We need an industrial folding quadcopter drone for inspection firms and search teams. They drive to a site, take it out of the car, fly a camera or carry one of their own instruments, and pack up. Reckon on about 500 a year. It should be 600 mm between opposite motors, carry 3 kg, weigh 3,178 g at take-off without payload (the figure in our operating application) and fly 40 minutes empty. Customers' instruments bolt to four M3 on a 45 mm square underneath and can be 180 mm deep, so it has to stand clear of the ground with one fitted.

Packed, propellers on and instrument off, it must fit a case of 550 x 350 x 420 mm inside, and nobody should need a tool to fold it. It runs on the packs we already stock: six cells, 22.2 V, 10 Ah, 118 x 84 x 64 mm, 1,165 g, XT90 plug. The camera is the visible and thermal one we already buy, body 38 x 24 x 22 mm. It must look straight down and 45 degrees above the horizon, pan 20 degrees either way, and stay level when the craft banks 30 degrees. Our 2.4 GHz radio, satellite receiver and cellular module go on board too. Dry weather only, -10 to +40 °C.

Please aim for 2,400 euros a piece for everything we buy and make, pack and camera apart. We have the usual small aerospace workshop and assembly room. Outside we can get composites, castings, forgings, sheet metal, machining, plastics and rubber moulding, printing, extrusions, springs, surface treatment and circuit boards.

# The design

**Lifting three kilos on one pack**

The wheelbase fixes the propeller. Neighbouring motors stand 424 mm apart, or 422 at the height of the blades, and a 374 mm propeller leaves about 48 mm between the discs. I want a large disc, because hover power falls with disc area.

My mass budget by group is: pack 1,165 g, frame with cage, legs and electrics 840, canopy 110, arms 1,010, rotors 305, blades 130, gimbal 70. That makes 3,630 g before cables. With payload it is 6.63 kg, or 65 N, so 16 N per rotor. I estimate 27 N per rotor at 6,200 rpm and 0.57 N m. Thrust goes with speed squared, so a loaded hover needs about 4,800 rpm and 0.35 N m. A direct-drive flat motor of the 5010 class gives 0.43 N m continuously and 0.6 at peak, so no reducer is needed.

I buy the wound stator and magnet ring as a set, and make the base, bell and shaft. The shaft is 6 mm and runs in two 696 bearings. Thrust passes through a clip and washer into the lower one. The steel magnet ring is pressed 0.06 mm tight on the aluminium bell. At -10 °C the bell shrinks more than the ring by 11.7e-6 x 54.6 x 30 = 0.02 mm, so 0.04 mm of press remains.

**Arms that thrust holds open**

The arms could swing sideways about upright pins. The pivots on one side are only 141 mm apart, though, and each arm is about 233 mm long to the end of its mount. Two arms folded towards each other would overlap and need different levels. I fold them down instead. The legs already take up that height, and the folded mounts hang about 75 mm clear of the ground.

Folding down also puts the load in the right direction. The pivot pin lies 8.5 mm below the tube's axis. Thrust of 27 N at 204 mm makes 5.5 N m, which presses the socket's heel against the wall of its fork. Flight closes the joint, and the latch only stops the arm from sagging. An arm's own weight makes about 0.6 N m, or 100 N on the latch bolt's nose at a 6 mm lever. A 7 g landing makes that 700 N, about 50 MPa of shear in the 4.2 mm nose. The nose has a 5 degree flank, just under the 5.7 degree friction angle of a greased joint at 0.1, so it wedges the heel onto its stop and should not be pushed back, as the bolt's guide adds friction of its own. A finger knob under the frame draws it 3.5 mm. A second hole in the heel locks the folded arm.

Away from resonance, strength hardly matters in the tube: 27 N at 160 mm from the socket's mouth gives 10 MPa. Stiffness does. A tube of 19.8 mm outside and 16 mm bore, with a 0.275 kg head at 204 mm, has 3EI/L³ = 109 N/mm and a bending mode near 100 Hz. A loaded hover turns at 80 Hz. An 18 mm bore would bring the mode down to about 75 Hz, so I keep the thick wall and bore out only the last 72 mm, under the motor mount.

Carbon tube is the obvious rival. An aluminium arm tube weighs about 56 g, and carbon would save some 25 g of it, or 100 g per craft. The price aim decides against it. 7075 tube and laser-cut 7075 plate take drilled, reamed and tapped holes directly, so I draw aluminium for now, but its extra mass stays open until the buyer has answered on the take-off mass.

**Two plates, with the pack below**

A single centre plate would have to take each arm's 5.5 N m in bending. I use two, 2 mm below and 1.5 mm above, with 28 mm between them. The hinge forks are screwed between them, and the moment becomes a pair of 200 N forces in the planes of the plates. The power board and four 40 A speed controllers sit in that gap. The flight board, radio, cellular module and satellite receiver go on top.

The pack could ride on top too, but the canopy would have to grow over it and the payload would still need its own structure. I hang a cage underneath. It has a 2 mm 7075 floor on four turned posts, and 1.5 mm walls of phenolic laminate, which is light and does not conduct. The pack slides in from behind on two rubber runners, and a strap holds it. The payload nuts in the floor have closed heads, 1.9 mm below the pack, so a long screw cannot reach the cells.

The legs are fixed, since the craft fits its case with them on. Each side has one leg of 15.8 mm tube leaning out 17 degrees to a 488 mm skid. I take a 7 g landing: 6.63 x 9.81 x 7 = 455 N, half on each leg. At the socket's mouth the foot is 84 mm outboard, which makes 19 N m and about 160 MPa in the tube, against 500 MPa yield. All of it on one skid would make 320. The leg's pin holes, inside the socket, raise the stress there, which is still to be worked out. Two braces above each leg carry this moment into both plates.

**Shell, propellers and camera**

The canopy is moulded in ASA. A thermoformed shell would need trimming round every arm and separate screw bosses. The mould forms the arm arches, bosses, plug notch and air inlets without slides, which keeps the tool simple at 500 a year. Plastic also lets the aerials sit inside.

The blades are moulded in glass-filled nylon, in two hands, and pivot on 5 mm posts in the hub. Disc springs hold them by friction, and spinning throws them straight.

The camera hangs in the nose, ahead of the payload, on three hollow-shaft gimbal motors and four rubber dampers. A 60 g load 5 mm out of balance needs 0.003 N m, and each motor gives 0.01 continuously. Two bent aluminium strips link the axes.

**Leads through a fold**

Each motor's three leads run from its controller through fork, socket and tube. They are gripped on both sides of the hinge, with 26 mm of slack between, of which I expect folding to draw 19. A keyed plug just inside the tube's outer end lets a motor be changed. Four bolts from below free it, and a dowel in the clamp sets it square again.

The pack feeds the power board through an XT90 socket in the tail. Radio and gimbal have a converter each. The flight board has two, because with a single 5 V supply one fault would drop the craft. Either can carry the board alone, and the motors can't be armed while one is missing.

**Putting it together**

Braces, leg sockets and hinges go on the lower plate first, then controllers, power board and tail panel. The cage and legs follow. Next the leads are drawn through the arms, which are pushed in, keyed and pinched. The upper plate arrives as a finished deck with gimbal and radios. The pack goes in for a test without propellers, and is unplugged before canopy and propellers close the job, so that no motor can start under someone's hands. The plug goes in last, for flight, through the notch in the canopy's tail.

**Where it stands against the brief**

- 600 mm between motors: met, at mid-height of the rotors.
- Carrying 3 kg: to be tested with stronger motors. Estimated peak thrust is 108 N against 65 N, or 1.7 times the weight. The trade asks for 2, which takes 0.69 N m per rotor before cables and added mass, so stronger and heavier motors must go in.
- Payload face on a 45 mm square: met. Room under it is 221 mm, for 180.
- Take-off mass of 3,178 g: missed by 14%, at 3,630 g without cables. Carbon arm tubes would save only 100 g, so I ask the buyer: can the application state the weighed mass?
- 40 minutes empty: missed. At an estimated 16 A and 85% of 10 Ah it is 32 minutes. At the target mass, power would fall to about 82% and give 39, so most of this miss comes from the mass. The stronger motors and stiffer arms add mass, and each 100 g costs another 1.3 minutes, so will the buyer take less than 30?
- Case: met, at 492 x 313 x 363 mm with the blades folded along the arms.
- Folding without tools: met, by four finger knobs, each drawn against a 7 N spring while the arm's weight is held up by hand.
- Stocked pack and plug: they fit, but the plug is overloaded at peak, and its heating is to be tested. With 1.2 times the thrust, the peak of 92 A grows by 1.2^1.5 to about 121 A for seconds, and the plug is rated for 90. Unless its maker allows that, the packs need a larger one: will the buyer change it? The controllers' XT30 feed plugs would reach their 30 A too, and must go up a size.
- Camera: looking straight down, pan and roll are met, with 27 degrees each way in pan and 45 in roll. Looking 45 degrees up is missed: the pitch motor turns to 60, but the canopy's nose crosses the lens's axis above about 39. The camera must hang lower, which makes the gimbal heavier; its field of view decides how far. It then looks up between the front propellers' discs, 48 mm apart, so test pictures must show how much the blades hide.
- Radio, satellite receiver and cellular module on board: met. Their reception is to be tested.
- -10 to +40 °C: to be tested, apart from the magnet ring's press. Vents and motors are open, so it is for dry weather only.
- 2,400 euros: not costed, so every piece needs a price at 500 a year before release. Aluminium plate and tube and a canopy mould without slides serve it.
- 500 a year: to be tested in the first batch. Blades, canopy and the legs' tees are moulded, and the machined and cut parts run in batches.

Some weak spots remain. With 3 kg on board, an estimated 38 A leaves about 13 minutes. Top speed is 103 Hz, so a hard climb can cross the arms' bending mode, and give in the hinge may lower that mode to an estimated 85 to 96 Hz. The first frame needs a tap test. Resonance could break an arm in flight, and the heavier motors lower the mode towards a loaded hover's 80 Hz. Above the new top speed of about 113 Hz it would meet the two blades' beat, 120 Hz in an empty hover at 3,600 rpm. So tube and hinge must get stiffer, and heavier, to hold it near 100 Hz, and a run-up on a stand must show that an arm survives crossing it. Nothing on the craft clips the folded blades, so four red hook-and-loop bands must come with it, one to tie each pair to its arm for transport. They aren't in the model yet. The second converter backs up only the 5 V supply. The pack, the lead between the boards, the 3.3 V regulator and the flight controller are still single, and a fault in any of them drops the craft, as does the loss of one motor. Will the buyer's customers fly over people? If so, a parachute with its own cell and trigger must go in. Pulling the battery plug is the only full isolation.

The model that follows doesn't have these changes yet. All of them hold up its release:

1. Choose the motors, and stiffen the arms and enlarge the feed plugs to suit.
2. Lower the camera.
3. Settle mass, flight time, battery plug and flights over people with the buyer.
4. Add the bands for the blades, and price every piece.

design.py (build123d, millimetres) builds the pieces and their assembly, and ends with product, the parts list, where each made piece names the folder of its shop programs. Its other words: bodies: what moves as one, the first standing still; joins: how the copies of a body hold; joints: a tree, each at 0 in the pose drawn; stops: copies that meet at the end of a range; springs: their two ends; cables: drawn only; order: each copy with the way it comes from, and how far; show: about six seconds of the product at work; carries: the load of its use; yearly: how many are made in a year; spec: the ratings, loads, sizes and flows of such a product; drives: what moves each axis; tools: tool points with their payload; balances: it walks, flies, swims or balances. Part 1 of 4:

FILE: design.py
"""Folding industrial quadcopter, 600 mm wheelbase. The nose points to -y; the arms fold down."""

import functools
import math

from build123d import *


def sin(degrees):
    return math.sin(math.radians(degrees))


def cos(degrees):
    return math.cos(math.radians(degrees))


def tan(degrees):
    return math.tan(math.radians(degrees))


def corners(x, y):
    return [(x, y), (-x, y), (-x, -y), (x, -y)]


def turned(point, degrees):
    return (point[0] * cos(degrees) - point[1] * sin(degrees), point[0] * sin(degrees) + point[1] * cos(degrees))


# ---- Layout
WHEELBASE = 600
ARM_ANGLES = (45, 135, 225, 315)  # rear left, rear right, front right, front left
DIHEDRAL = 5
PIVOT_R, PIVOT_Z, PIVOT_DROP = 100, 308, 8.5  # the fold pivot, and how far it lies under the tube's axis
FOLD = 90 + DIHEDRAL  # down to plumb
M2_CLEAR, M25_CLEAR, M3_CLEAR = 2.4, 2.9, 3.4
LEAD_IN, MILL_R = 0.3, 3.2
TUBE_PLAY, GLUE_PLAY, RAW_PLAY = 0.04, 0.04, 0.2  # a ground tube in its open clamp; a glued seat, machined or as drawn and moulded
TUBE_GRIND = 0.2  # arm and leg tubes are centreless ground this much under their drawn diameter
KEY_D, KEY_L, KEY_PLAY = 2.5, 6, 0.05  # ISO 2338 dowels locate the forks, and clock and retain the arm tubes

# ---- Centre frame
PLATING = "aluminium 7075-T6"
LAMINATE = "phenolic laminate"
PLATE_T, THIN_T, BOTTOM_Z, FRAME_GAP = 2, 1.5, 301, 28
DECK_Z = BOTTOM_Z + PLATE_T
TOP_Z = DECK_Z + FRAME_GAP
SHELF_Z = TOP_Z + THIN_T
PLATE_HALF, PLATE_DIAGONAL, PLATE_CORNER = 76, 92, 3  # the plates' octagon
TAIL_HALF, TAIL_END = 28, 89  # carries the tail panel and the arming button
BAY_HALF, BAY_Y = 30, -67.5  # room for the gimbal to swing
TONGUE_HALF, TONGUE_END = 24, -124  # carries the gimbal
POST_D, POST_THREAD = 6, 8
STACK = corners(22.5, 22.5)  # both boards, M3 on a 45 mm square
# Corners of the windows in the rear left quarter, which repeat in all four, and of those in the left half, which repeat in the right
BOTTOM_WINDOWS = ([[(0, 0), (35, 0), (35, 18), (0, 18)], [(0, 27), (44, 27), (44, 35), (0, 35)], [(57, 27), (70, 27), (70, 41), (63, 48), (57, 48)]],
                  [[(0, 47), (44, 47), (28, 67), (0, 67)], [(0, -57), (36, -57), (44, -47), (0, -47)]])
TOP_WINDOWS = ([[(0, 0), (27, 0), (27, 17), (0, 17)], [(31, 11), (56, 11), (56, 26), (69, 26), (69, 41), (61, 49), (31, 19)]],
               [[(0, 27), (18, 27), (27, 36), (0, 36)], [(30, 41), (49, 60), (40, 69), (30, 69)], [(12, -68), (41, -68), (49, -60), (17, -28), (12, -28)]])
PLATE_FILLET = 2.5
TOP_WINDOW, TAIL_WINDOW = (-60, 0, 18, 20), (0, 79, 18, 10)  # x, y, width, length
GROMMETS, GROMMET_HOLE, GROMMET_BORE = [(39, 0), (-39, 0)], 13, 10

# ---- Canopy
SKIRT_Z, CANOPY_WALL, BOSS_WALL, DRAFT = 304, 1.6, 1, 2
CANOPY_FILLET = CANOPY_WALL / 2  # where two walls meet in an inside corner; their other side is rounded one wall more
SHUT_OFF = 3  # the lean of the collars' mouths and the plug's notch, where the mould's halves shut on each other
# Spine: y, outer foot of the ridge, its inner foot, ridge top, deck at the crease, deck in the middle
SPINE = [(-132, 33, 24, 329, 327, 327.5), (-128, 34, 24, 336.5, 334, 334.5), (-116, 36.5, 24, 346, 343, 344), (-93, 43, 25.5, 354, 350, 351.5), (-58, 52, 27.5, 359.5, 355, 357),
         (-12, 58.5, 28.5, 362.5, 357.5, 360), (38, 59, 29.5, 361.5, 356, 358.5), (80, 54, 30, 356, 350, 352), (102, 49.5, 30, 350, 341.5, 342.5)]
# Hull: z, half width, half length
HULL = [(SKIRT_Z, 86.5, 93.5), (314, 85.8, 92.8), (330, 84.2, 91.2), (343, 78, 85), (349.5, 65, 70), (351.5, 52, 55)]
HULL_FULLNESS = 3.35
COLLAR_START, COLLAR_END, COLLAR_W, COLLAR_TOP, COLLAR_R, COLLAR_FALL = 80, 116, 37.5, 336, 11, 5.5
CANOPY_SCREWS, WELL_D, WELL_Z, CANOPY_SEAT_Z = corners(39, 36), 6.4, 357, 355
VENT, VENT_H = [(30, -113), (46, -116), (53, -92), (48, -78), (30, -84)], 5.5  # air inlet on each side of the nose
OUTLETS, OUTLET = [(x, 95) for x in (-16, 0, 16)], (12, 3.6)  # warm air leaves by the tail's deck, behind all electrics
PLUG_GATE, PLUG_GATE_R = (25, 324.5), 2.5  # width and top of the notch in the tail that the battery's plug goes through
SEAM, SEAM_R, SEAM_DEPTH = [(-25, -51), (-13, -54), (0, -55), (13, -54), (25, -51)], 0.7, 0.4
SIDE_SEAMS = [(59, 61.5, 65, 69, 71.5), (77, 80, 86, 92, 96, 98)]  # over the ridge and down the shoulder, along each front arm's bearing
NOSE_STEPS, NOSE_STEP = [(331, 28), (326, 29), (321, 30), (316, 31)], 0.4  # top and half width of each step
LIP_L, LIP_PROUD, HEM_X, HEM_R, HEM_H = 4, 0.8, 107, 3.5, 5  # the lip round each collar's mouth, and the two round feet behind it

# ---- Arm hinge; x runs outward from the pivot
PIN_D, PIN_L, PIN_PLAY, PIN_SLIP, PIN_PRESS, KNOCK_OUT = 4, 30, 0.03, 0.01, 0.02, 2.5  # ISO 8734 m6 pin, tight in the far cheek only
HEEL_R, ROOT_END, KEY_X = 7.5, 10, 7.5
HEEL_PLAY, HEEL_RAMPS = 0.1, (8, 3)  # the heel's arc runs clear of the fork's wall, and rises over these lengths to its two stops
SOCKET_D, SOCKET_END, TUBE_START = 22, 44, 4
RING_D, RING_START = 23.5, 32
LUG_W, LUG_DROP, PINCH_DROP, SLIT_W, SLIT_START, SLIT_INNER, SAW_D = 10, 18, 14.5, 1, 26, 9, 32
PINCH_X = (RING_START + SOCKET_END) / 2
PHASE_WIRE, PHASE_PITCH = 2, 2.1  # a motor's three 18 AWG silicone leads lie side by side, so that they fold about their flat side
RIBBON_W = 2 * PHASE_PITCH + PHASE_WIRE
WIRE_BORE, BUSH_WALL = 12, 0.5  # a nylon bush lines the fork's cable way, and passes an MT30 plug
GRIP_BORE, WIRE_Z, RELIEF_X, RELIEF_W = 11, 1.5, -1, 11.4  # the socket's cable way, and the channel in the stop face that opens it upward
GRIP_SQUEEZE, GRIP_SLIT, GRIP_FLANGE = 0.8, 0.8, (12.8, 2)
GRIP_NOSE_D, GRIP_NOSE_X, GRIP_MOUTH_X, GRIP_BEND = 8, -6, -4.5, 6  # its nose overhangs the socket's lip, and the leads fold over this radius
SIDE_WASHER_D, SIDE_WASHER_T, WASHER_SINK, WASHER_PLAY = 9, 0.8, 0.5, 0.1  # bonded into the socket's sides
FORK_W, FORK_GAP, FORK_WALL, FORK_LEAD = 31, SOCKET_D + 2 * (SIDE_WASHER_T - WASHER_SINK) + WASHER_PLAY, 8, 1.5
FORK_FOOT, FORK_TOP, FORK_BACK = DECK_Z - PIVOT_Z, TOP_Z - PIVOT_Z, -HEEL_R - FORK_WALL
FORK_TAIL, FORK_TAIL_W, FORK_TAIL_TOP, FORK_FILLET, FORK_VENT = -47.5, 9, 4, 5.5, 2  # guides the latch bolt
CHEEK_TOP = 15  # keeps the cheeks clear of the canopy
FORK_BORE_Z = 10.5  # way for the motor's cable
FORK_SCREWS, FORK_THREAD = [(-12.5, side * 11) for side in (1, -1)], 7.5
FORK_DOWELS, DOWEL_DEPTH = [(-12.5, side * 6.3) for side in (1, -1)], KEY_L - PLATE_T
BOLT_D, BOLT_PLAY, BOLT_FRONT, BOLT_BACK, BOLT_BORE = 6, 0.04, -9, -41, 4.3  # greased; its spring lies inside it
LATCH_TRAVEL, TAKE_UP = 3.5, 1.2  # back to free the arm, and forward to follow play and wear
NOSE_D, NOSE_L, NOSE_TAPER = 4.2, 3, DIHEDRAL  # its lower flank lies along the hole, and wedges the heel onto its stop
LATCH_HOLE, LATCH_DEPTH, STOW_DEPTH = 4.5, 4.5, 3.3
LATCH_RISE = HEEL_R * sin(DIHEDRAL) + (LATCH_HOLE - NOSE_D * cos(DIHEDRAL)) / 2  # of the flight hole's axis over the pivot
KNOB_X, KNOB_Z, KNOB_D, KNOB_T, KNOB_WING = -14.5, -18.5, 8, 9, (3, 20)  # the wing stands clear of the cage and of a folded arm
KNOB_NECK, KNOB_SLOT, KNOB_BORE, KNOB_WELL, KNOB_WELL_DEPTH = (7, 3.8), 4, 2.6, 5, 4.5
SPRING = {"wire": 0.5, "outer": 4, "active_coils": 16, "free_length": 29, "fitted_length": 23.5}  # 4.3 N latched, 7 N drawn back
SPRING_SEAT = BOLT_BACK - LATCH_TRAVEL - 1.5
SPRING_END = SPRING_SEAT + SPRING["fitted_length"]

# ---- Motor mount; the origin lies on the tube's axis under the motor
# The wall is thick up to the mount. With the 0.27 kg head and a rigid hinge the arm's first bending modes lie at 105 and 109 Hz; a loaded hover is 80 Hz and top speed 103.
TUBE_STOCK, TUBE_WALL = 20, 2
TUBE_D, TUBE_BORE = TUBE_STOCK - TUBE_GRIND, TUBE_STOCK - 2 * TUBE_WALL
TIP_BORE, TIP_L, TIP_TAPER = 18.4, 72, 4  # bored thin under the mount, where it bends least
MOUNT_L, MOUNT_W, CLAMP_T, CLAMP_H, CLAMP_GAP = 58, 31, 8, 14.5, 0.6
CLAMP_X, CLAMP_BOLT_Y = (MOUNT_L - CLAMP_T) / 2, 12.5
MOUNT_BOLTS = corners(CLAMP_X, CLAMP_BOLT_Y)
KEY_TIP = CLAMP_H - KEY_L  # from the tube's axis
MOTOR_PAD_D, MOTOR_PAD_HOLE = 38, 12
FLOOR_WINDOW, FLOOR_WINDOW_X, FLOOR_HOLE = (12, 19), 13.5, 8
PLUG_BORE, PLUG_L = 15, 10
BULLET_D, BULLET_L, BULLET_CUP, BULLET_X, BULLET_KEY = 10.4, 26, 3, -11, 0.8  # MT30 pair: the motor unplugs here, just inside the tube
CUFF_D, CUFF_BORE, CUFF_L = 20, 9, 20  # foam round the pair, squeezed by a quarter

# ---- Motor, 5010 class; z runs up from its foot
MOTOR_SCREWS = [turned((12.5, 0), a) for a in (45, 135, 225, 315)]  # M3 on a 25 mm circle
FOOT_D, FOOT_T = 32, 6
STATOR_BORE, STATOR_D, STATOR_Z, STATOR_T, STATOR_SEAT_D, SLOTS = 19, 50, 8.2, 10, 21, 24
COIL_R, COIL_L, COIL_W, COIL_OVERHANG, YOKE_D, SHOE_T = 19.8, 7.4, 3.8, 1.8, 29, 1.2
BACK_IRON, STATOR_SPOKES, IRON_W = 1.5, 6, 2
BEARING, BEARING_Z, BASE_BORE = (6, 8.9, 15, 5), (3, 15), 13.4  # 696: bore, inner ring, outside, width
BASE_H = BEARING_Z[1] + BEARING[3]
SHIM_D, SHIM_T, CLIP_T, CLIP_PLAY, CLIP_GROOVE = 8.5, 0.5, 0.7, 0.05, 5  # DIN 6799 5; the lower shim is picked for no end play
CLIP_SLOT_W, CLIP_SLOT_H = 11.6, 2.8  # the clip slides in sideways through the foot
BELL_D, RIM_Z, RIM_TOP, RIM_WALL, MAGNET_T, POLES = 57, 6.5, 21.5, 1.2, 2, 28
BELL_Z, BELL_LIP, BELL_CROWN, BOSS_D, BELL_TOP = BASE_H + SHIM_T, 0.6, 23.2, 18, 28
SPOKES, SPOKE_W, WINDOW_R, WINDOW_CORNER = 6, 4.5, (12, 25.5), 2.2
SHAFT_PRESS, RING_PRESS = 0.03, 0.01
RIM_SEAT_Z, RIM_SEAT_BORE, RIM_PRESS = 18.8, 52, 0.06  # the magnet ring's seat, still tight at -20 C
SHAFT_Z, SPIGOT_D, SPIGOT_L, HUB_SCREW_Y = 0.6, 4, 5.5, 6  # propeller seat: 4 mm spigot, two M3 12 mm apart
CLIP_Z = BEARING_Z[0] - SHIM_T - CLIP_T
SEAT_W = CLAMP_H + THIN_T
MOTOR_X = (WHEELBASE / 2 - PIVOT_R + (PIVOT_DROP + SEAT_W + (RIM_Z + RIM_TOP) / 2) * sin(DIHEDRAL)) / cos(DIHEDRAL)
TUBE_L = round(MOTOR_X + MOUNT_L / 2 - TUBE_START)
TUBE_KEYS = [(1, KEY_X - TUBE_START), (-1, MOTOR_X - CLAMP_X - TUBE_START)]  # side of the tube, distance from its inner end

# ---- Folding propeller; x runs along the blades
HUB_T, HUB_GAP, CAP_T, BRIDGE_W, BLADE_POST, HUB_HOLE = 2.5, 6.2, 1.5, 6.4, 5, 3.2
BLADE_PIVOT, ROOT_D, ROOT_T, BLADE_PLAY, CAMBER = 11.5, 14, 5.5, 0.2, 0.03
BLADE_EDGE = 0.6  # the melt does not fill a trailing edge of 0.3
ROOT_CHAMFER, ROOT_BLEND = (1.3, 0.75), 18  # the eye's rim runs down to the shank, whose oval turns into the aerofoil over this length
# Blade: radius, leading edge, trailing edge, pitch angle, thickness, height of the chord over the root
SHANK = [(14.5, 6.2, -6.2, 0, 4.5, 0), (21, 6.8, -7.4, 6, 4.5, -0.1), (27, 9.8, -11.5, 15, 4.4, -0.4), (33, 14, -17.5, 21, 4.2, -0.6), (39, 16.7, -22, 23, 3.9, -0.7),
         (45, 18, -24.5, 23, 3.7, -0.8)]
SPAN = [SHANK[-1], (80, 16, -20.5, 18.5, 3.1, -0.8), (114, 14, -17, 15, 2.6, -0.8), (148, 11.8, -13.7, 12.7, 2.1, -0.8), (182, 9.5, -10.7, 11, 1.6, -0.8)]
WINGLET = [SPAN[-1], (184.5, 9.2, -10.5, 11, 1.6, -0.3), (187, 8.5, -10.3, 11, 1.6, 1.2)]
BLADE_SPRING, BLADE_SPRING_T, BLADE_SPRING_H = (10, 5.2), 0.25, 0.55  # DIN 2093 C 10, drawn free; a pair presses with 55 N in its room
BLADE_GATE, GATE_PAD = 3.8, 0.1  # the gate, 70% of the eye's thickness, is cut off on a pad this far proud of the eye's back
BLADE_FOLD = (-101.5, 104.2)  # until the shank meets the hub's bridge

# ---- Battery cage
CAGE_T, CAGE_HALF_X, CAGE_HALF_Y, FLOOR_Z, FLOOR_RIM = 1.5, 52, 64.5, 224, 2.5
CAGE_Z = FLOOR_Z + PLATE_T
CAGE_H = BOTTOM_Z - CAGE_Z
CAGE_POSTS = corners(47.5, 59)
TAB_W, TAB_PLAY, TAB_FOOT, SIDE_TABS, FRONT_TABS = 12, 0.2, 3.5, (-38, 38), (-24, 24)
LATTICE_Z, FRONT_BAY, FRONT_BAR, SIDE_BAY, SIDE_BAY_Y, SIDE_BAR, LATTICE_R = 38, (71, 57), 7, (46, 55), 33, 6, 1.6
LEG_NOTCH = (21, 8, 17)  # mouth, root, depth
PAYLOAD_NUTS, NUT_HOLE = corners(22.5, 22.5), 4.2  # payload face, M3 on a 45 mm square
NUT_KNURL, NUT_L, NUT_D, NUT_H = 4.28, 5, 7, 0.6  # its barrel hangs under the floor and its flat head is closed, so that nothing can reach the battery
FLOOR_WINDOWS = ([[(0, 0), (17, 0), (17, 17), (0, 17)], [(0, 27), (17, 27), (26, 42), (26, 57), (0, 57)], [(39, 0), (47, 0), (47, 46), (39, 34)]], [])
BATTERY, BATTERY_EDGE = (84, 118, 64), 5
BATTERY_Y = CAGE_T - CAGE_HALF_Y + BATTERY[1] / 2
MAT, MAT_CORNER, MAT_AT = (12, 128, 2.5), 3, (32.5, 2)  # two solid rubber runners, which reach to the cage's mouth
PAD, PAD_CORNER, PAD_T, PAD_Y = (12, 44), 2, 9, 41  # soft foam with a slick polyester face, squeezed 0.5
STRAP_W, STRAP_T, STRAP_Z = 20, 1, 247.5
PULL_W, PULL_Z, PULL_LAP, PULL_LOOP = 12, 234.5, 80, (20, 28)  # webbing along the pack's sides; its loop's half width and reach

# ---- Landing gear; z runs up the leg from the skid's axis
TRACK, LEAN, LEG_STOCK = 295, 17, 16
LEG_WALL = 0.8
LEG_D, LEG_BORE = LEG_STOCK - TUBE_GRIND, LEG_STOCK - 2 * LEG_WALL
LEG_PIN_D, LEG_PIN_L, LEG_PIN_TIGHT, LEG_PIN_END = 3, 20, 0.06, 7  # an ISO 8752 spring pin this far from each end of a leg clocks and retains it
SKID_D, SKID_WALL, SKID_L = 10, LEG_WALL, 488
SLEEVE_D, SLEEVE_L, SLEEVE_Y, STRETCH = 18, 96, 128, 0.7
CAP_D, CAP_L, CAP_END = 12.6, 22, 2
SKID_Z = SLEEVE_D / 2
LEG_TOP = (BOTTOM_Z - SKID_Z) / cos(LEAN)
LEG_X = TRACK / 2 - LEG_TOP * sin(LEAN)
TEE_BAR_D, TEE_BAR_L, TEE_D, TEE_H, TEE_NECK, TEE_SEAT, TEE_DRAFT = 13, 44, 19, 30, 9, 10, 0.5
EAR_Y, EAR_Z, EAR_D, EAR_T, TEE_SCREW_Y, TEE_SLIT, TEE_SLIT_Z = 14.5, 25, 9, 4, 12.5, 1.5, 18
TEE_WASHER = (7, 3.2, 0.5)  # ISO 7089 M3
LEG_SOCKET_D, LEG_SOCKET_L, LEG_DEPTH, LEG_STOP_D = 19, 23, 19, 13
LEG_LUG, LEG_PINCH, LEG_SLIT_END, LEG_SLIT_INNER, LEG_SAW_D = (10, 15.5), (12.4, -19), -17, 6, 25
FLANGE_X, FLANGE_L, FLANGE_T, FLANGE_R, TOE_Y, TOE_T = (-LEG_LUG[0] / 2, 11.5), 46, 8, 2, 16, 4  # its two toes take the screws
BRACE_X, BRACE_Y, BRACE_PITCH = 5, 19, 7  # from where the leg's axis meets the plate
BRACE_W, BRACE_HEAD, BRACE_T, BRACE_FOOT_H = 14, 7, 6, 10
LEG_SCREWS = [(BRACE_X + x, y) for x, y in corners(BRACE_PITCH / 2, BRACE_Y)]
BRACE_TAPS = (BRACE_PITCH / 2, -BRACE_PITCH / 2)
LEG_L, LEG_SEAT = LEG_TOP - LEG_SOCKET_L + LEG_DEPTH - TEE_SEAT, LEG_D + TUBE_PLAY
SOCKET_PIN_Z, TEE_PIN_Z = LEG_DEPTH - LEG_SOCKET_L - LEG_PIN_END, TEE_SEAT + LEG_PIN_END
BRACES = corners(LEG_X + BRACE_X, BRACE_Y)

# ---- Gimbal; the origin is where its three axes cross
CAMERA_AT, CAMERA, CAMERA_EDGE, LENS_D, LENS_END = (0, -106, 282), (38, 24, 22), 4, 17, 24
GIMBAL_MOTOR_D, GIMBAL_ROTOR_T, GIMBAL_STATOR_T, GIMBAL_AIR, GIMBAL_BORE, GIMBAL_POST, GIMBAL_SCREW = 18, 5.2, 3, 0.3, 4, 7, 6
GIMBAL_BUSH = 5
GIMBAL_MOTOR_T = GIMBAL_ROTOR_T + GIMBAL_AIR + GIMBAL_STATOR_T
SHEET_T, BEND_R, STRIP_W = 2, 2, 18
PITCH_X, YOKE_BACK, YOKE_WIRE_Y = 15, 22, 14.5  # the pitch motor lies half inside the camera
YOKE_HALF = PITCH_X + GIMBAL_MOTOR_T
YAW_BACK, YAW_RISE = YOKE_BACK + SHEET_T + GIMBAL_MOTOR_T, 28
IDLER, IDLER_PIN_L = (3, 4.3, 7, 3), 10  # 683: bore, inner ring, outside, width
GIMBAL_PLATE_Z = CAMERA_AT[2] + YAW_RISE + SHEET_T + GIMBAL_MOTOR_T
DAMPERS, DAMPER_D, DAMPER_NECK, DAMPER_HEAD, DAMPER_RIM = corners(17, 12), 11, 6, (8.5, 1.5), 6
DAMPER_GAP = TOP_Z - GIMBAL_PLATE_Z - PLATE_T

# ---- Electrics
BOARD, BOARD_T, BOARD_CORNER, BOARD_HOLE, BOARD_LIFT = 56, 1.6, 4, 3.2, 5
SOFT_D, SOFT_NECK, SOFT_HEAD = 7, 4, (6, 1.2)  # the flight board floats on four silicone balls, at about 30 Hz
POWER_Z, FLIGHT_Z = DECK_Z + BOARD_LIFT + BOARD_T, SHELF_Z + BOARD_LIFT + BOARD_T
ESC, ESC_R, ESC_SCREW_Y, ESC_TURNS = (19, 36, 8), 41, 12, (0, 90, 180, 270)
CLIP_AT, CLIP_SCREW_X, CLIP_W, CLIP_STRIP = (46.5, 22), 39.5, 5, 1  # a P-clip holds the motor's leads where they leave their controller
PLUG_GRIP = 0.04
XT30, XT30_NOSE, XT30_DEPTH, XT30_AT = (10.2, 5.2), (8.6, 3.8), 5.5, (22, -13.4)  # an upright XT30 socket beside each speed controller
XT30_SOCKET_H, XT30_PLUG_H, XT30_PITCH, XT30_HOLE = 8, 7, 5, 1.8
ESC_PADS = [(XT30_AT[0], XT30_AT[1] + side * XT30_PITCH / 2) for side in (1, -1)]  # plus and minus
PACK_PADS, PACK_PAD_HOLE = [(-5.5, 13), (5.5, 13)], 4.4
XT90, XT90_NOSE, XT90_Z, XT90_SCREW_X, XT90_FLANGE = (22, 11), (19.6, 8.6), 317, 16, (39, 13, 4)  # XT90E-M panel socket, its mouth to the rear
XT90_L, XT90_PROUD, XT90_DEPTH, XT90_PLUG_L = 21.5, 4, 11.5, 21  # housing, its part beyond the flange, its mouth, and the plug's grip with its boot
XT90_PITCH, XT90_CUP = 11, (6.5, 7.5)  # solder cups under heat-shrink
PANEL_Y, PANEL_T, PANEL_HALF, PANEL_TOP, PANEL_PLAY = 94, 3, 22, 327, 0.3  # the tail panel carries that socket and two aerials
PANEL_SCREWS, PANEL_FOOT, PANEL_RIB, WING_T = [(15, 82), (-15, 82)], (12, 16, 4), 2, 1.6
# Flexible dipoles, stuck to plastic under the canopy and beyond the plates' edges: the radio has a level one in the nose and an upright one in the tail
RADIO_AERIAL, MODEM_AERIAL, AERIAL_T, AERIAL_SOCKET = (35, 9), (40, 15), 0.3, (3, 2)
TAIL_AERIAL_X, TAIL_AERIAL_Z, NOSE_AERIAL_Y, NOSE_AERIAL_Z = 37.5, 321, -127.6, 309.5
HOLDER_SCREWS, HOLDER_HEAD, HOLDER_PILOT = [(4.5, -119), (-4.5, -119)], (16, 12, 5.5), 1.7  # the nose aerial's holder hangs under the top plate's tongue
BUTTON_AT, BUTTON_THREAD, BUTTON_HOLE, BUTTON_HEAD, BUTTON_L = (-29, 75), 8, 8.2, (9.5, 1.3), 17
RECEIVER, RECEIVER_Y, RECEIVER_LIFT = (32, 32, 9), -81, 4  # in the nose, with its compass away from the heavy leads
RADIO, RADIO_Y, RADIO_SCREW_X, RADIO_THREAD = (50, 32, 11), 54, 20, 5.5  # screwed flat to the top plate on thermal paste
MODEM, MODEM_AT = (20, 26, 7), (60, 0)
DRIVER, DRIVER_Y = (24, 24, 5), -51  # the gimbal's controller
TAPE, TAPE_T = (18, 18), 1
PLUG_PITCH, PLUG_SIZE = 1.25, (3.25, 4.25, 6)  # JST GH, upright: its ends, depth and mated height
# Sockets: x, y, angle, ways. The count of ways keys them: 3 for signals alone, 4 for 12 V and for the radio's data, 5 between the boards, 6 for a module on 5 V
POWER_SOCKETS = {"flight": (23, 8, 90, 5), "radio": (-23, -8, 270, 4), "gimbal": (8, -23, 0, 4)}
FLIGHT_SOCKETS = {"motor 1": (23, -11, 90, 3), "power": (23, 0, 90, 5), "motor 2": (23, 11, 90, 3), "radio": (0, 23, 180, 4), "motor 3": (-23, 11, 270, 3),
                  "button": (-23, 0, 270, 3), "motor 4": (-23, -11, 270, 3), "gimbal": (-12.5, -23, 0, 3), "modem": (12, -23, 0, 6), "receiver": (0, -23, 0, 6)}
CONNECTORS = {3: "Signal connector", 4: "Connector", 5: "Supply connector", 6: "Receiver connector"}  # the cellular module's is like the receiver's

UP = (Align.CENTER, Align.CENTER, Align.MIN)
DOWN = (Align.CENTER, Align.CENTER, Align.MAX)
# Aerial sockets on their modules: the radio's for nose and tail, and the cellular module's
RADIO_SOCKETS = [Pos(RADIO[0] / 2, -8, 6.5) * Rot(0, 90, 0), Pos(-12, RADIO[1] / 2, 4) * Rot(-90, 0, 0)]
MODEM_SOCKET = Pos(-5, MODEM[1] / 2, 3) * Rot(-90, 0, 0)


def spun(profile):
    """A body of revolution about z, from its (radius, z) outline."""
    with BuildPart() as body:
        with BuildSketch(Plane.XZ):
            Polygon(*profile, align=None)
        revolve(axis=Axis.Z)
    return body.part


def ring(outside, bore, length):
    with BuildPart() as body:
        with BuildSketch():
            Circle(outside / 2)
            Circle(bore / 2, mode=Mode.SUBTRACT)
        extrude(amount=length)
    return body.part


def drilled(d, depth):
    """A blind hole from z = 0 downward, with the drill's point."""
    return spun([(0, 0), (d / 2, 0), (d / 2, -depth), (0, -depth - 0.3 * d)])


def tapped(d, pitch, depth):
    """A blind thread from z = 0 downward, and the core hole that runs on under it."""
    core, floor = (d - pitch) / 2, -depth - 3 * pitch
    return spun([(0, 0), (d / 2, 0), (d / 2, -depth), (core, -depth), (core, floor), (0, floor - 0.6 * core)])


def draft_pin(d, length, draft=DRAFT):
    """A pin that stands on z = 0 and widens upward."""
    return spun([(0, 0), (d / 2, 0), (d / 2 + length * tan(draft), length), (0, length)])


# ---------------------------------------------------------------- Canopy
def spine_section(row, slope, wall):
    y, outer, inner, ridge, crease, deck = row
    drop = wall * math.hypot(1, slope)
    outer, inner, ridge, crease, deck = outer - wall * 1.05, inner + wall * 0.3, ridge - drop, crease - drop, deck - drop
    foot, width = SKIRT_Z - 2, outer - inner
    eave = ridge - 0.48 * width
    side = outer - (eave - foot) * tan(DRAFT)
    crest = inner + 0.4 * (side - inner)
    edges = [Edge.make_line((-outer, y, foot), (outer, y, foot)), Edge.make_bezier((inner, y, crease), (0, y, 2 * deck - crease), (-inner, y, crease))]
    for s in (1, -1):
        edges += [Edge.make_line((s * outer, y, foot), (s * side, y, eave)),
                  Edge.make_bezier((s * side, y, eave), (s * (side - 0.02 * width), y, ridge - 0.15 * width), (s * (crest + 0.33 * width), y, ridge), (s * crest, y, ridge)),
                  Edge.make_bezier((s * crest, y, ridge), (s * (crest - 0.2 * width), y, ridge), (s * (inner + 0.08 * width), y, (ridge + crease) / 2), (s * inner, y, crease))]
    return Wire(edges)


def neighbours(rows):
    return [(rows[max(k - 1, 0)], rows[min(k + 1, len(rows) - 1)]) for k in range(len(rows))]


def spine(wall):
    """The deck and its two ridges, from nose to tail; with a wall, the room inside."""
    nose, tail, foot, rise = SPINE[0][0] + 0.2 + wall, SPINE[-1][0] - 0.2 - wall, SKIRT_Z - bool(wall), 70
    with BuildPart() as body:
        add(Solid.make_loft([spine_section(row, (b[5] - a[5]) / (b[0] - a[0]), wall) for row, (a, b) in zip(SPINE, neighbours(SPINE))]))
        with BuildSketch(Plane.YZ):
            Polygon((nose, foot), (tail, foot), (tail - rise * tan(DRAFT), foot + rise), (nose + rise * tan(DRAFT), foot + rise), align=None)
        extrude(amount=rise, both=True, mode=Mode.INTERSECT)
    return body.part


def hull(wall):
    """The shoulders, lofted upward through rounded squares."""
    rings = []
    for (z, wide, long), (a, b) in zip(HULL, neighbours(HULL)):
        lean = math.atan2(a[1] - b[1], b[0] - a[0])
        z, inset = z - (wall * math.sin(lean) if z > SKIRT_Z else bool(wall)), wall * math.cos(lean)
        reach = {t: (abs(cos(t)) ** HULL_FULLNESS + abs(sin(t)) ** HULL_FULLNESS) ** (-1 / HULL_FULLNESS) for t in range(-90, 270, 15)}
        points = [Vector((wide - inset) * r * cos(t), (long - inset) * r * sin(t), z) for t, r in reach.items()]
        rings.append(Wire([Edge.make_spline(points, periodic=True, parameters=list(range(len(points) + 1)))]))
    return Solid.make_loft(rings)


def collar(wall, past):
    """The arch over an arm root. It is open below, where the arm swings out."""
    foot, half, high = SKIRT_Z - (wall > 0), COLLAR_W / 2 - wall, COLLAR_TOP - SKIRT_Z + 2
    lean = (high - wall - 2) * tan(DRAFT)
    with BuildPart() as arch:
        with BuildSketch(Plane((COLLAR_START, 0, COLLAR_TOP), x_dir=(0, 1, 0), z_dir=(cos(COLLAR_FALL), 0, -sin(COLLAR_FALL)))) as profile:
            Polygon((-half, -high), (half, -high), (half - lean, -wall), (lean - half, -wall), align=None)
            fillet(profile.vertices().group_by(Axis.Y)[-1], COLLAR_R - wall)
        extrude(amount=COLLAR_END - COLLAR_START + 10)
        split(bisect_by=Plane.XY.offset(foot), keep=Keep.TOP)
        split(bisect_by=Plane((COLLAR_END + past, 0, SKIRT_Z), z_dir=(cos(SHUT_OFF), 0, sin(SHUT_OFF))), keep=Keep.BOTTOM)
    return arch.part


def collar_trim(wall, past):
    """The collar's lip and its feet."""
    foot = SKIRT_Z - bool(wall)
    with BuildPart() as arch:
        if not wall:
            add(collar(-LIP_PROUD, past))
            split(bisect_by=Plane((COLLAR_END - LIP_L - 2, 0, SKIRT_Z), z_dir=(cos(DRAFT), 0, -sin(DRAFT))), keep=Keep.TOP)
        with Locations((HEM_X, COLLAR_W / 2 - 1, foot), (HEM_X, 1 - COLLAR_W / 2, foot)):
            Cone(HEM_R - wall, HEM_R - wall - 0.5, SKIRT_Z + HEM_H - wall - foot, align=UP)
    return arch.part


def nose_steps(wall):
    foot = SKIRT_Z - bool(wall)
    with BuildPart() as steps:
        for k, (top, half) in enumerate(NOSE_STEPS, 1):
            with BuildSketch(Plane.XY.offset(foot)):
                with Locations((0, SPINE[0][0] + 0.2 + wall - k * NOSE_STEP)):
                    Rectangle(2 * (half - wall), 8, align=(Align.CENTER, Align.MIN))
            extrude(amount=top - wall - foot, taper=DRAFT)
    return steps.part


def valleys(part):
    """The edges along which two faces meet in an inside corner."""
    normals = {}
    for face in part.faces():
        for edge in face.edges():
            normals.setdefault(edge, []).append(face.normal_at(edge @ 0.5))
    return [edge for edge, pair in normals.items() if pair[0].cross(pair[-1]).dot(edge % 0.5) < -sin(20)]


@functools.cache
def canopy_body(wall=0, past=0):
    with BuildPart() as body:
        add(hull(wall))
        add(spine(wall))
        fillet(valleys(body.part), CANOPY_FILLET + wall)
        with PolarLocations(0, len(ARM_ANGLES), ARM_ANGLES[0]):
            add(collar(wall, past))
        fillet(valleys(body.part), CANOPY_FILLET + wall)
        nose, *_, tail = body.faces().filter_by(GeomType.PLANE).sort_by(Axis.Y)
        ends = tail.edges() + nose.edges() if wall else tail.edges()
        fillet([edge for edge in ends if edge.center().Z > SKIRT_Z + 1], CANOPY_FILLET + CANOPY_WALL - wall)
        add(nose_steps(wall))
        with PolarLocations(0, len(ARM_ANGLES), ARM_ANGLES[0]):
            add(collar_trim(wall, past))
    return body.part


def canopy_bosses():
    return [Pos(x, y, CANOPY_SEAT_Z) * draft_pin(WELL_D + 2 * BOSS_WALL, 10) for x, y in CANOPY_SCREWS]


def seam(points, fades=False):
    """A round groove in the canopy's skin, under the points."""
    hits = [canopy_body().find_intersection_points(Axis((x, y, 400), (0, 0, -1)))[0] for x, y in points]
    depths = [-0.1 if fades and k in (0, len(hits) - 1) else SEAM_DEPTH for k in range(len(hits))]
    path = Edge.make_spline([point + normal * (SEAM_R - depth) for (point, normal), depth in zip(hits, depths)])
    return Solid.sweep(Face(Wire.make_circle(SEAM_R, Plane(path @ 0, z_dir=path % 0))), path)


def canopy_marks():
    """The screw wells and the seams."""
    well = spun([(0, CANOPY_SEAT_Z), (M3_CLEAR / 2, CANOPY_SEAT_Z), (M3_CLEAR / 2, WELL_Z), (WELL_D / 2, WELL_Z), (WELL_D / 2 + 8 * tan(DRAFT), WELL_Z + 8), (0, WELL_Z + 8)])
    sides = [seam([turned((r, 0), angle) for r in reaches], fades=True) for angle in ARM_ANGLES[2:] for reaches in SIDE_SEAMS]
    return [*(Pos(x, y) * well for x, y in CANOPY_SCREWS), seam(SEAM), *sides]


def canopy_notches():
    """The air inlets and the notch for the battery's plug. Each reaches out past the skirt, and leans on every side."""
    tail, half, top = SPINE[-1][0], PLUG_GATE[0] / 2, PLUG_GATE[1]
    with BuildPart() as notches:
        with BuildSketch(Plane.XZ.offset(-tail)) as gate:
            foot = half + (top - SKIRT_Z + 1) * tan(SHUT_OFF)
            Polygon((-foot, SKIRT_Z - 1), (foot, SKIRT_Z - 1), (half, top), (-half, top), align=None)
            fillet(gate.vertices().group_by(Axis.Y)[-1], PLUG_GATE_R)
        extrude(amount=3 * CANOPY_WALL, both=True)
        split(bisect_by=Plane((0, tail, top), z_dir=(0, cos(SHUT_OFF), sin(SHUT_OFF))), keep=Keep.BOTTOM)
        with BuildSketch(Plane.XY.offset(SKIRT_Z - 1)):
            Polygon(*VENT, align=None)
            mirror(about=Plane.YZ)
        extrude(amount=VENT_H + 1, dir=(0, 0, 1), taper=10)
    return list(notches.solids())


def canopy_outlets():
    with BuildPart() as outlets:
        with BuildSketch(Plane.XY.offset(COLLAR_TOP)):
            with Locations(*OUTLETS):
                SlotOverall(*OUTLET)
        extrude(amount=15, taper=DRAFT)
    return list(outlets.solids())


@functools.cache
def make_canopy():
    room = canopy_body(CANOPY_WALL, 2).cut(*canopy_bosses())
    with BuildPart() as canopy:
        add(canopy_body())
        add(room, mode=Mode.SUBTRACT)
        add(canopy_notches() + canopy_outlets(), mode=Mode.SUBTRACT)
        add(canopy_marks(), mode=Mode.SUBTRACT)
    return canopy.part


# ---------------------------------------------------------------- Centre frame
def octagon(front=(), rear=()):
    """The centre plates' outline, with further corners of the right half at the front and at the rear."""
    short = PLATE_DIAGONAL * math.sqrt(2) - PLATE_HALF
    right = [*front, (short, -PLATE_HALF), (PLATE_HALF, -short), (PLATE_HALF, short), (short, PLATE_HALF), *rear]
    with BuildSketch() as outline:
        Polygon(*right, *[(-x, y) for x, y in reversed(right)], align=None)
        fillet(outline.vertices(), PLATE_CORNER)
    return outline.sketch


def windows(quarter, half):
    with BuildSketch() as openings:
        for outline in quarter:
            Polygon(*outline, align=None)
        mirror(about=Plane.XZ)
        for outline in half:
            Polygon(*outline, align=None)
        mirror(about=Plane.YZ)
        fillet(openings.vertices(), PLATE_FILLET)
    return openings.sketch


def fork_places(points):
    return [turned((PIVOT_R + x, y), angle) for angle in ARM_ANGLES for x, y in points]


def leg_screw_places():
    return [turned((LEG_X + x, y), angle) for angle in (0, 180) for x, y in LEG_SCREWS]


def esc_screw_places():
    return [turned((ESC_R, side * ESC_SCREW_Y), angle) for angle in ESC_TURNS for side in (1, -1)]


def clip_screw_places():
    return [turned((CLIP_SCREW_X, CLIP_AT[1]), angle) for angle in ESC_TURNS]


def tab_slots():
    """Slots for the tabs of the cage's walls."""
    width, length = CAGE_T + TAB_PLAY, TAB_W + CAGE_T + 2 * TAB_PLAY
    with BuildSketch() as slots:
        with Locations(*[(side * (CAGE_HALF_X - CAGE_T / 2), y) for side in (1, -1) for y in SIDE_TABS]):
            SlotOverall(length, width, rotation=90)
        with Locations(*[(x, CAGE_T / 2 - CAGE_HALF_Y) for x in FRONT_TABS]):
            SlotOverall(length, width)
    return slots.sketch


def bottom_blank():
    """The bottom plate as it is cut, before its dowel holes and threads."""
    notch = -2 * knob_slot_ends()[0]
    with BuildSketch() as blank:
        add(octagon([(BAY_HALF, BAY_Y), (BAY_HALF + 8, -PLATE_HALF)], [(TAIL_HALF + 12, PLATE_HALF), (TAIL_HALF, TAIL_END)]))
        add(windows(*BOTTOM_WINDOWS), mode=Mode.SUBTRACT)
        add(tab_slots(), mode=Mode.SUBTRACT)
        with Locations(*fork_places(FORK_SCREWS), *leg_screw_places(), *CAGE_POSTS, *STACK):
            Circle(M3_CLEAR / 2, mode=Mode.SUBTRACT)
        with PolarLocations(PIVOT_R, len(ARM_ANGLES), ARM_ANGLES[0]):
            SlotCenterToCenter(notch, KNOB_SLOT + 1, mode=Mode.SUBTRACT)
        with Locations(TAIL_WINDOW[:2]):
            RectangleRounded(*TAIL_WINDOW[2:], PLATE_FILLET, mode=Mode.SUBTRACT)
        with Locations(BUTTON_AT):
            Circle(BUTTON_HOLE / 2, mode=Mode.SUBTRACT)
    return blank.sketch


def make_bottom_plate():
    with BuildPart() as plate:
        extrude(bottom_blank(), amount=PLATE_T, dir=(0, 0, 1))
        with Locations(*fork_places(FORK_DOWELS)):
            Cylinder((KEY_D + KEY_PLAY) / 2, PLATE_T, align=UP, mode=Mode.SUBTRACT)
        with Locations(*esc_screw_places(), *clip_screw_places()):
            Cylinder(2 / 2, PLATE_T, align=UP, mode=Mode.SUBTRACT)
        with Locations(*PANEL_SCREWS):
            Cylinder(3 / 2, PLATE_T, align=UP, mode=Mode.SUBTRACT)
    return plate.part


def make_top_plate():
    with BuildPart() as plate:
        with BuildSketch():
            add(octagon([(TONGUE_HALF, TONGUE_END), (TONGUE_HALF, -90), (TONGUE_HALF + 10, -PLATE_HALF)]))
            add(windows(*TOP_WINDOWS), mode=Mode.SUBTRACT)
            with Locations(*fork_places(FORK_SCREWS), *BRACES, *CANOPY_SCREWS):
                Circle(M3_CLEAR / 2, mode=Mode.SUBTRACT)
            with Locations((RADIO_SCREW_X, RADIO_Y), (-RADIO_SCREW_X, RADIO_Y)):
                Circle(M25_CLEAR / 2, mode=Mode.SUBTRACT)
            with Locations(*HOLDER_SCREWS):
                Circle(M2_CLEAR / 2, mode=Mode.SUBTRACT)
            with Locations(*STACK):
                Circle(SOFT_NECK / 2, mode=Mode.SUBTRACT)
            with Locations(*GROMMETS):
                Circle(GROMMET_HOLE / 2, mode=Mode.SUBTRACT)
            with Locations(TOP_WINDOW[:2]):
                RectangleRounded(*TOP_WINDOW[2:], PLATE_FILLET, mode=Mode.SUBTRACT)
            with Locations((0, CAMERA_AT[1])):
                Circle(GIMBAL_BUSH / 2, mode=Mode.SUBTRACT)
                with Locations(*DAMPERS):
                    Circle(DAMPER_NECK / 2, mode=Mode.SUBTRACT)
        extrude(amount=THIN_T)
    return plate.part


def post(length):
    with BuildPart() as body:
        Cylinder(POST_D / 2, length, align=UP)
        chamfer(body.edges().filter_by(GeomType.CIRCLE), LEAD_IN)
        with Locations(Pos(0, 0, length), Rot(180, 0, 0)):
            add(tapped(3, 0.5, POST_THREAD), mode=Mode.SUBTRACT)
    return body.part


def make_cage_post():
    return post(CAGE_H)


def make_canopy_post():
    return post(CANOPY_SEAT_Z - SHELF_Z)


# ---------------------------------------------------------------- Arm hinge
def fork_profile():
    """The fork from the side: spring housing, wall and cheek."""
    r = -FORK_FOOT
    touch = math.degrees(math.atan2(CHEEK_TOP, -HEEL_R) - math.acos(r / math.hypot(HEEL_R, CHEEK_TOP)))
    with BuildSketch() as side:
        with BuildLine():
            Polyline(turned((r, 0), touch), (-HEEL_R, CHEEK_TOP), (-HEEL_R, FORK_TOP), (FORK_BACK, FORK_TOP), (FORK_BACK, FORK_TAIL_TOP),
                     (FORK_TAIL, FORK_TAIL_TOP), (FORK_TAIL, FORK_FOOT), (0, FORK_FOOT))
            ThreePointArc((0, FORK_FOOT), (r, 0), turned((r, 0), touch))
        make_face()
        fillet([side.vertices().sort_by_distance(corner)[0] for corner in ((FORK_BACK, FORK_TAIL_TOP), (-HEEL_R, CHEEK_TOP))], FORK_FILLET)
    return side.sketch


def knob_slot_ends():
    """Centres of the slot's round ends, rear and front."""
    reach = (KNOB_NECK[0] - KNOB_NECK[1]) / 2
    return KNOB_X - reach - LATCH_TRAVEL, KNOB_X + reach + TAKE_UP


def fork_mouth():
    """The gap between the cheeks from above, with its lead-in."""
    nose, half = -FORK_FOOT, FORK_GAP / 2
    side = [(nose + 1, half + (FORK_LEAD + 1) * tan(30)), (nose - FORK_LEAD, half), (-HEEL_R, half)]
    with BuildSketch() as mouth:
        Polygon(*side, *[(x, -y) for x, y in reversed(side)], align=None)
    return mouth.sketch


def pin_seat():
    """The pivot pin slips through the near cheek, and is pressed into the far one, up to a shoulder."""
    face, slip, tight, out = FORK_W / 2, (PIN_D + PIN_SLIP) / 2, (PIN_D - PIN_PRESS) / 2, KNOCK_OUT / 2
    return spun([(0, face), (slip + LEAD_IN, face), (slip, face - LEAD_IN), (slip, 0), (tight, 0), (tight, face - PIN_L), (out, face - PIN_L), (out, -face), (0, -face)])


def make_fork():
    with BuildPart() as fork:
        extrude(Plane.XZ * fork_profile(), amount=FORK_W / 2, both=True)
        with Locations(*[(FORK_BACK, side * (FORK_W + FORK_TAIL_W) / 2, 0) for side in (1, -1)]):
            Box(-FORK_TAIL, FORK_W, 2 * FORK_TOP, align=(Align.MAX, Align.CENTER, Align.CENTER), mode=Mode.SUBTRACT)
        extrude(fork_mouth(), amount=2 * FORK_TOP, both=True, mode=Mode.SUBTRACT)
        add(pin_seat(), rotation=(-90, 0, 0), mode=Mode.SUBTRACT)
        with Locations((0, 0, FORK_BORE_Z)):
            Cylinder(WIRE_BORE / 2, -2 * FORK_TAIL, rotation=(0, 90, 0), mode=Mode.SUBTRACT)
        guide = [(0, -HEEL_R), (BOLT_D / 2 + LEAD_IN, -HEEL_R), (BOLT_D / 2, -HEEL_R - LEAD_IN), (BOLT_D / 2, SPRING_SEAT), (FORK_VENT / 2, SPRING_SEAT), (FORK_VENT / 2, FORK_TAIL), (0, FORK_TAIL)]
        add(spun(guide), rotation=(0, 90, 0), mode=Mode.SUBTRACT)
        with BuildSketch(Plane.XY.offset(FORK_FOOT)):
            rear, front = knob_slot_ends()
            SlotCenterPoint(((rear + front) / 2, 0), (front, 0), KNOB_SLOT)
        extrude(amount=-FORK_FOOT, mode=Mode.SUBTRACT)
        with Locations(*[Pos(x, y, FORK_TOP) for x, y in FORK_SCREWS], *[Pos(x, y, FORK_FOOT) * Rot(180, 0, 0) for x, y in FORK_SCREWS]):
            add(tapped(3, 0.5, FORK_THREAD), mode=Mode.SUBTRACT)
        with Locations(*[Pos(x, y, FORK_FOOT) * Rot(180, 0, 0) for x, y in FORK_DOWELS]):
            add(drilled(KEY_D - PIN_PRESS, DOWEL_DEPTH + 1), mode=Mode.SUBTRACT)
    return fork.part


def root_section():
    """The socket's root, seen along the arm."""
    with BuildSketch() as section:
        Circle(SOCKET_D / 2)
        Rectangle(SOCKET_D, PIVOT_DROP + HEEL_R, align=(Align.CENTER, Align.MAX))
    return section.sketch


def collar_section(radius, width, reach):
    """A round with a lug toward +y for the pinch screw."""
    with BuildSketch() as section:
        Circle(radius)
        Rectangle(width, reach, align=(Align.CENTER, Align.MIN))
        fillet(section.vertices().filter_by_position(Axis.Y, 1, radius), MILL_R)
    return section.sketch


def ring_section():
    return collar_section(RING_D / 2, LUG_W, LUG_DROP).rotate(Axis.Z, 180)


def heel_profile():
    """The socket from the side. Its rear flat is the stop in flight, its lower flat the stop when folded; the arc between them is relieved."""
    def at(angle, along=0):
        x, z = turned((HEEL_R if along else HEEL_R - HEEL_PLAY, along), angle)
        return (x, z - PIVOT_DROP)

    rear, far, (flying, folded) = 180 - DIHEDRAL, SOCKET_END + 5, HEEL_RAMPS
    with BuildSketch() as side:
        with BuildLine():
            ThreePointArc(at(rear), at(225), at(270))
            Polyline(at(270), at(270, folded), at(270, far), (far, at(rear, -25)[1]), at(rear, -25), at(rear, -flying), at(rear))
        make_face()
    return side.sketch


def slit_profile(start, end, outer, inner, saw):
    """What a slitting saw leaves that reaches from outer to inner, at full depth from start to end."""
    away = math.copysign(saw / 2, outer - inner)
    with BuildSketch() as slit:
        with Locations(((start + end) / 2, inner + away)):
            SlotCenterToCenter(abs(end - start), saw)
    return slit.sketch


def socket_slit():
    return slit_profile(SLIT_START, SOCKET_END + 1, -LUG_DROP, -SLIT_INNER, SAW_D)

def washer_seat():
    """A side washer's recess from z = 0 downward, and the lead-in of the pivot's bore."""
    rim, bore = (SIDE_WASHER_D + WASHER_PLAY) / 2, (PIN_D + PIN_PLAY) / 2
    return spun([(0, 0), (rim, 0), (rim, -WASHER_SINK), (bore + LEAD_IN, -WASHER_SINK), (0, -WASHER_SINK - bore - LEAD_IN)])


def make_socket():
    seat, underside = (TUBE_D + TUBE_PLAY) / 2, -PIVOT_DROP - HEEL_R
    with BuildPart() as socket:
        extrude(Plane.YZ.offset(ROOT_END) * root_section(), amount=20, dir=(-1, 0, 0))
        extrude(Plane.XZ * heel_profile(), amount=SOCKET_D, both=True, mode=Mode.INTERSECT)
        with BuildSketch(Plane.YZ.offset(ROOT_END)):
            Circle(SOCKET_D / 2)
        extrude(amount=RING_START - ROOT_END)
        extrude(Plane.YZ.offset(RING_START) * ring_section(), amount=SOCKET_END - RING_START, dir=(1, 0, 0))
        add(spun([(0, TUBE_START), (seat, TUBE_START), (seat, SOCKET_END - LEAD_IN), (seat + LEAD_IN, SOCKET_END), (0, SOCKET_END)]), rotation=(0, 90, 0), mode=Mode.SUBTRACT)
        with Locations((RELIEF_X, 0, WIRE_Z)):
            Cylinder(GRIP_BORE / 2, TUBE_START - RELIEF_X, rotation=(0, 90, 0), align=UP, mode=Mode.SUBTRACT)
        with BuildSketch(Plane.YZ.offset(RELIEF_X)):
            SlotCenterPoint((0, WIRE_Z + SOCKET_D), (0, WIRE_Z), RELIEF_W)
        extrude(amount=-HEEL_R, mode=Mode.SUBTRACT)
        extrude(Plane.XZ * socket_slit(), amount=SLIT_W / 2, both=True, mode=Mode.SUBTRACT)
        with Locations((0, 0, -PIVOT_DROP)):
            Cylinder((PIN_D + PIN_PLAY) / 2, SOCKET_D, rotation=(90, 0, 0), mode=Mode.SUBTRACT)
            with Locations(*[Rot(angle, 0, 0) * Pos(0, 0, SOCKET_D / 2) for angle in (90, -90)]):
                add(washer_seat(), mode=Mode.SUBTRACT)
        with Locations((PINCH_X, 0, -PINCH_DROP)):
            Cylinder(2.5 / 2, LUG_W, rotation=(90, 0, 0), mode=Mode.SUBTRACT)
            Cylinder(M25_CLEAR / 2, LUG_W, rotation=(-90, 0, 0), align=UP, mode=Mode.SUBTRACT)
        with Locations((LATCH_DEPTH - HEEL_R, 0, LATCH_RISE - PIVOT_DROP)):
            Cylinder(LATCH_HOLE / 2, HEEL_R, rotation=(0, -90, 0), align=UP, mode=Mode.SUBTRACT)
        with Locations(Pos(0, 0, underside) * Rot(180, 0, 0)):
            add(drilled(LATCH_HOLE, STOW_DEPTH), mode=Mode.SUBTRACT)
        with Locations((KEY_X, 0, underside)):
            Cylinder((KEY_D - PIN_PRESS) / 2, -underside, align=UP, mode=Mode.SUBTRACT)
    return socket.part


def make_cable_grip():
    """A split rubber plug; z runs along the arm. The leads go in by its slit, and the socket's bore squeezes it shut on them. Its flange takes their pull."""
    nose, body, flange, tip, end = GRIP_NOSE_D / 2, (GRIP_BORE + GRIP_SQUEEZE) / 2, GRIP_FLANGE[0] / 2, GRIP_MOUTH_X - GRIP_BEND, TUBE_START + GRIP_FLANGE[1]
    with BuildPart() as grip:
        add(spun([(0, tip), (nose, tip), (nose, GRIP_NOSE_X), (body, RELIEF_X), (body, TUBE_START), (flange, TUBE_START), (flange, end), (0, end)]))
        with BuildSketch(Plane.XY.offset(tip)):
            SlotOverall(RIBBON_W, PHASE_WIRE, rotation=90)
            Rectangle(GRIP_SLIT, 2 * flange, align=(Align.CENTER, Align.MIN))
        extrude(amount=end - tip, mode=Mode.SUBTRACT)
        with BuildSketch(Plane.XZ):
            with Locations((0, GRIP_MOUTH_X)):
                Rectangle(2 * flange, GRIP_BEND, align=(Align.CENTER, Align.MAX))
                with GridLocations(2 * GRIP_BEND + PHASE_WIRE, 0, 2, 1):
                    Circle(GRIP_BEND, mode=Mode.SUBTRACT)
        extrude(amount=flange, both=True, mode=Mode.SUBTRACT)
    return grip.part


def bolt_profile():
    r, seat = (BOLT_D - BOLT_PLAY) / 2, NOSE_D / 2
    return [(r - LEAD_IN, BOLT_BACK), (r, BOLT_BACK + LEAD_IN), (r, BOLT_FRONT), (seat + (-HEEL_R - BOLT_FRONT) * tan(NOSE_TAPER), BOLT_FRONT),
            (seat - (NOSE_L - LEAD_IN) * tan(NOSE_TAPER), NOSE_L - HEEL_R - LEAD_IN), (seat - NOSE_L * tan(NOSE_TAPER) - LEAD_IN, NOSE_L - HEEL_R)]


def make_latch_bolt():
    with BuildPart() as bolt:
        add(spun([(0, SPRING_END), (BOLT_BORE / 2, SPRING_END), (BOLT_BORE / 2, BOLT_BACK), *bolt_profile(), (0, NOSE_L - HEEL_R)]), rotation=(0, 90, 0))
        with Locations((KNOB_X, 0, 0)):
            Cylinder(2.5 / 2, BOLT_D, mode=Mode.SUBTRACT)
    return bolt.part


def knob_outline():
    """A boss for the screw, and a wing toward -y for the finger."""
    thick, reach = KNOB_WING
    with BuildSketch() as outline:
        Circle(KNOB_D / 2)
        with Locations((0, -reach / 2)):
            SlotOverall(reach, thick, rotation=90)
        fillet(outline.vertices().filter_by_position(Axis.Y, -KNOB_D / 2, -KNOB_D / 4), MILL_R)
    return outline.sketch


def knob_neck():
    with BuildSketch() as neck:
        SlotOverall(*KNOB_NECK)
    return neck.sketch


def make_latch_knob():
    """Its neck runs in the fork's slot, and ends in a saddle that keys it to the bolt."""
    axis = BOLT_PLAY / 2 - KNOB_Z
    with BuildPart() as knob:
        extrude(knob_outline(), amount=KNOB_T, dir=(0, 0, 1))
        extrude(knob_neck(), amount=axis, dir=(0, 0, 1))
        with Locations((0, 0, axis)):
            Cylinder(BOLT_D / 2, KNOB_D, rotation=(0, 90, 0), mode=Mode.SUBTRACT)
        Cylinder(KNOB_BORE / 2, axis, align=UP, mode=Mode.SUBTRACT)
        Cylinder(KNOB_WELL / 2, KNOB_WELL_DEPTH, align=UP, mode=Mode.SUBTRACT)
    return knob.part


def make_latch_spring():
    return ring(SPRING["outer"], SPRING["outer"] - 2 * SPRING["wire"], SPRING["fitted_length"])


# ---------------------------------------------------------------- Arm and motor mount
def tip_profile():
    """The thin end's bore, from its mouth inward."""
    return [(TIP_BORE / 2 + LEAD_IN, TUBE_L), (TIP_BORE / 2, TUBE_L - LEAD_IN), (TIP_BORE / 2, TUBE_L - TIP_L), (TUBE_BORE / 2, TUBE_L - TIP_L - TIP_TAPER)]


def make_arm_tube():
    """One key hole lies under its root, the other on top under the motor's inner clamp."""
    with BuildPart() as tube:
        add(spun([(TUBE_BORE / 2, 0), (TUBE_D / 2, 0), (TUBE_D / 2, TUBE_L), *tip_profile()]))
        with Locations(*[Pos(0, 0, z) * Rot(0, side * 90, 0) for side, z in TUBE_KEYS]):
            Cylinder((KEY_D + KEY_PLAY) / 2, TUBE_D, align=UP, mode=Mode.SUBTRACT)
    return tube.part


def plug_profile():
    r = (TIP_BORE - GLUE_PLAY) / 2
    return [(r - 0.5, 0), (r, 1), (r, PLUG_L)]


def make_tube_plug():
    """Keeps the outer clamp from crushing the tube, and the leads off its edge."""
    return spun([(PLUG_BORE / 2, 0), *plug_profile(), (PLUG_BORE / 2, PLUG_L)])


def make_cuff():
    return ring(CUFF_D, CUFF_BORE, CUFF_L)


def clamp_profile():
    with BuildSketch() as face:
        with Locations((0, CLAMP_GAP / 2)):
            Rectangle(MOUNT_W, CLAMP_H - CLAMP_GAP / 2, align=(Align.CENTER, Align.MIN))
        Circle(TUBE_D / 2, mode=Mode.SUBTRACT)
    return face.sketch


def clamp_block(hole):
    with BuildPart() as clamp:
        extrude(Plane.YZ * clamp_profile(), amount=CLAMP_T / 2, both=True)
        with Locations((0, CLAMP_BOLT_Y), (0, -CLAMP_BOLT_Y)):
            Cylinder(hole / 2, CLAMP_H, align=UP, mode=Mode.SUBTRACT)
    return clamp.part


def make_clamp_half():
    return clamp_block(M25_CLEAR)


def make_clamp_cap():
    """The upper half stays on the motor plate. It is tapped M2.5 right through, and carries the key."""
    with BuildPart() as cap:
        add(clamp_block(2.5))
        Cylinder((KEY_D - PIN_PRESS) / 2, CLAMP_H, align=UP, mode=Mode.SUBTRACT)
    return cap.part


def make_motor_plate():
    with BuildPart() as plate:
        with BuildSketch() as outline:
            Rectangle(MOUNT_L, MOUNT_W)
            Circle(MOTOR_PAD_D / 2)
            fillet(outline.vertices().filter_by(lambda v: abs(abs(v.Y) - MOUNT_W / 2) < 0.01), 2)
            Circle(MOTOR_PAD_HOLE / 2, mode=Mode.SUBTRACT)
            with Locations(*MOTOR_SCREWS):
                Circle(M3_CLEAR / 2, mode=Mode.SUBTRACT)
            with Locations(*MOUNT_BOLTS):
                Circle(M25_CLEAR / 2, mode=Mode.SUBTRACT)
        extrude(amount=THIN_T)
    return plate.part


def make_mount_floor():
    with BuildPart() as plate:
        with BuildSketch():
            RectangleRounded(MOUNT_L, MOUNT_W, 2)
            Circle(FLOOR_HOLE / 2, mode=Mode.SUBTRACT)
            with Locations((FLOOR_WINDOW_X, 0), (-FLOOR_WINDOW_X, 0)):
                RectangleRounded(*FLOOR_WINDOW, 4, mode=Mode.SUBTRACT)
            with Locations(*MOUNT_BOLTS):
                Circle(M25_CLEAR / 2, mode=Mode.SUBTRACT)
        extrude(amount=THIN_T)
    return plate.part


# ---------------------------------------------------------------- Motor
def base_outside():
    foot, seat, stem = FOOT_D / 2, STATOR_SEAT_D / 2, (STATOR_BORE - GLUE_PLAY) / 2
    return [(foot - LEAD_IN, 0), (foot, LEAD_IN), (foot, FOOT_T - LEAD_IN), (foot - LEAD_IN, FOOT_T), (seat, FOOT_T), (seat, STATOR_Z), (stem, STATOR_Z), (stem, BASE_H - 0.5), (stem - 0.5, BASE_H)]


def base_inside():
    seat, land, lower = (BEARING[2] - RING_PRESS) / 2, BASE_BORE / 2, BEARING_Z[0] + BEARING[3]
    return [(seat + LEAD_IN, BASE_H), (seat, BASE_H - LEAD_IN), (seat, BEARING_Z[1]), (land, BEARING_Z[1]), (land, lower), (seat, lower), (seat, LEAD_IN), (seat + LEAD_IN, 0)]
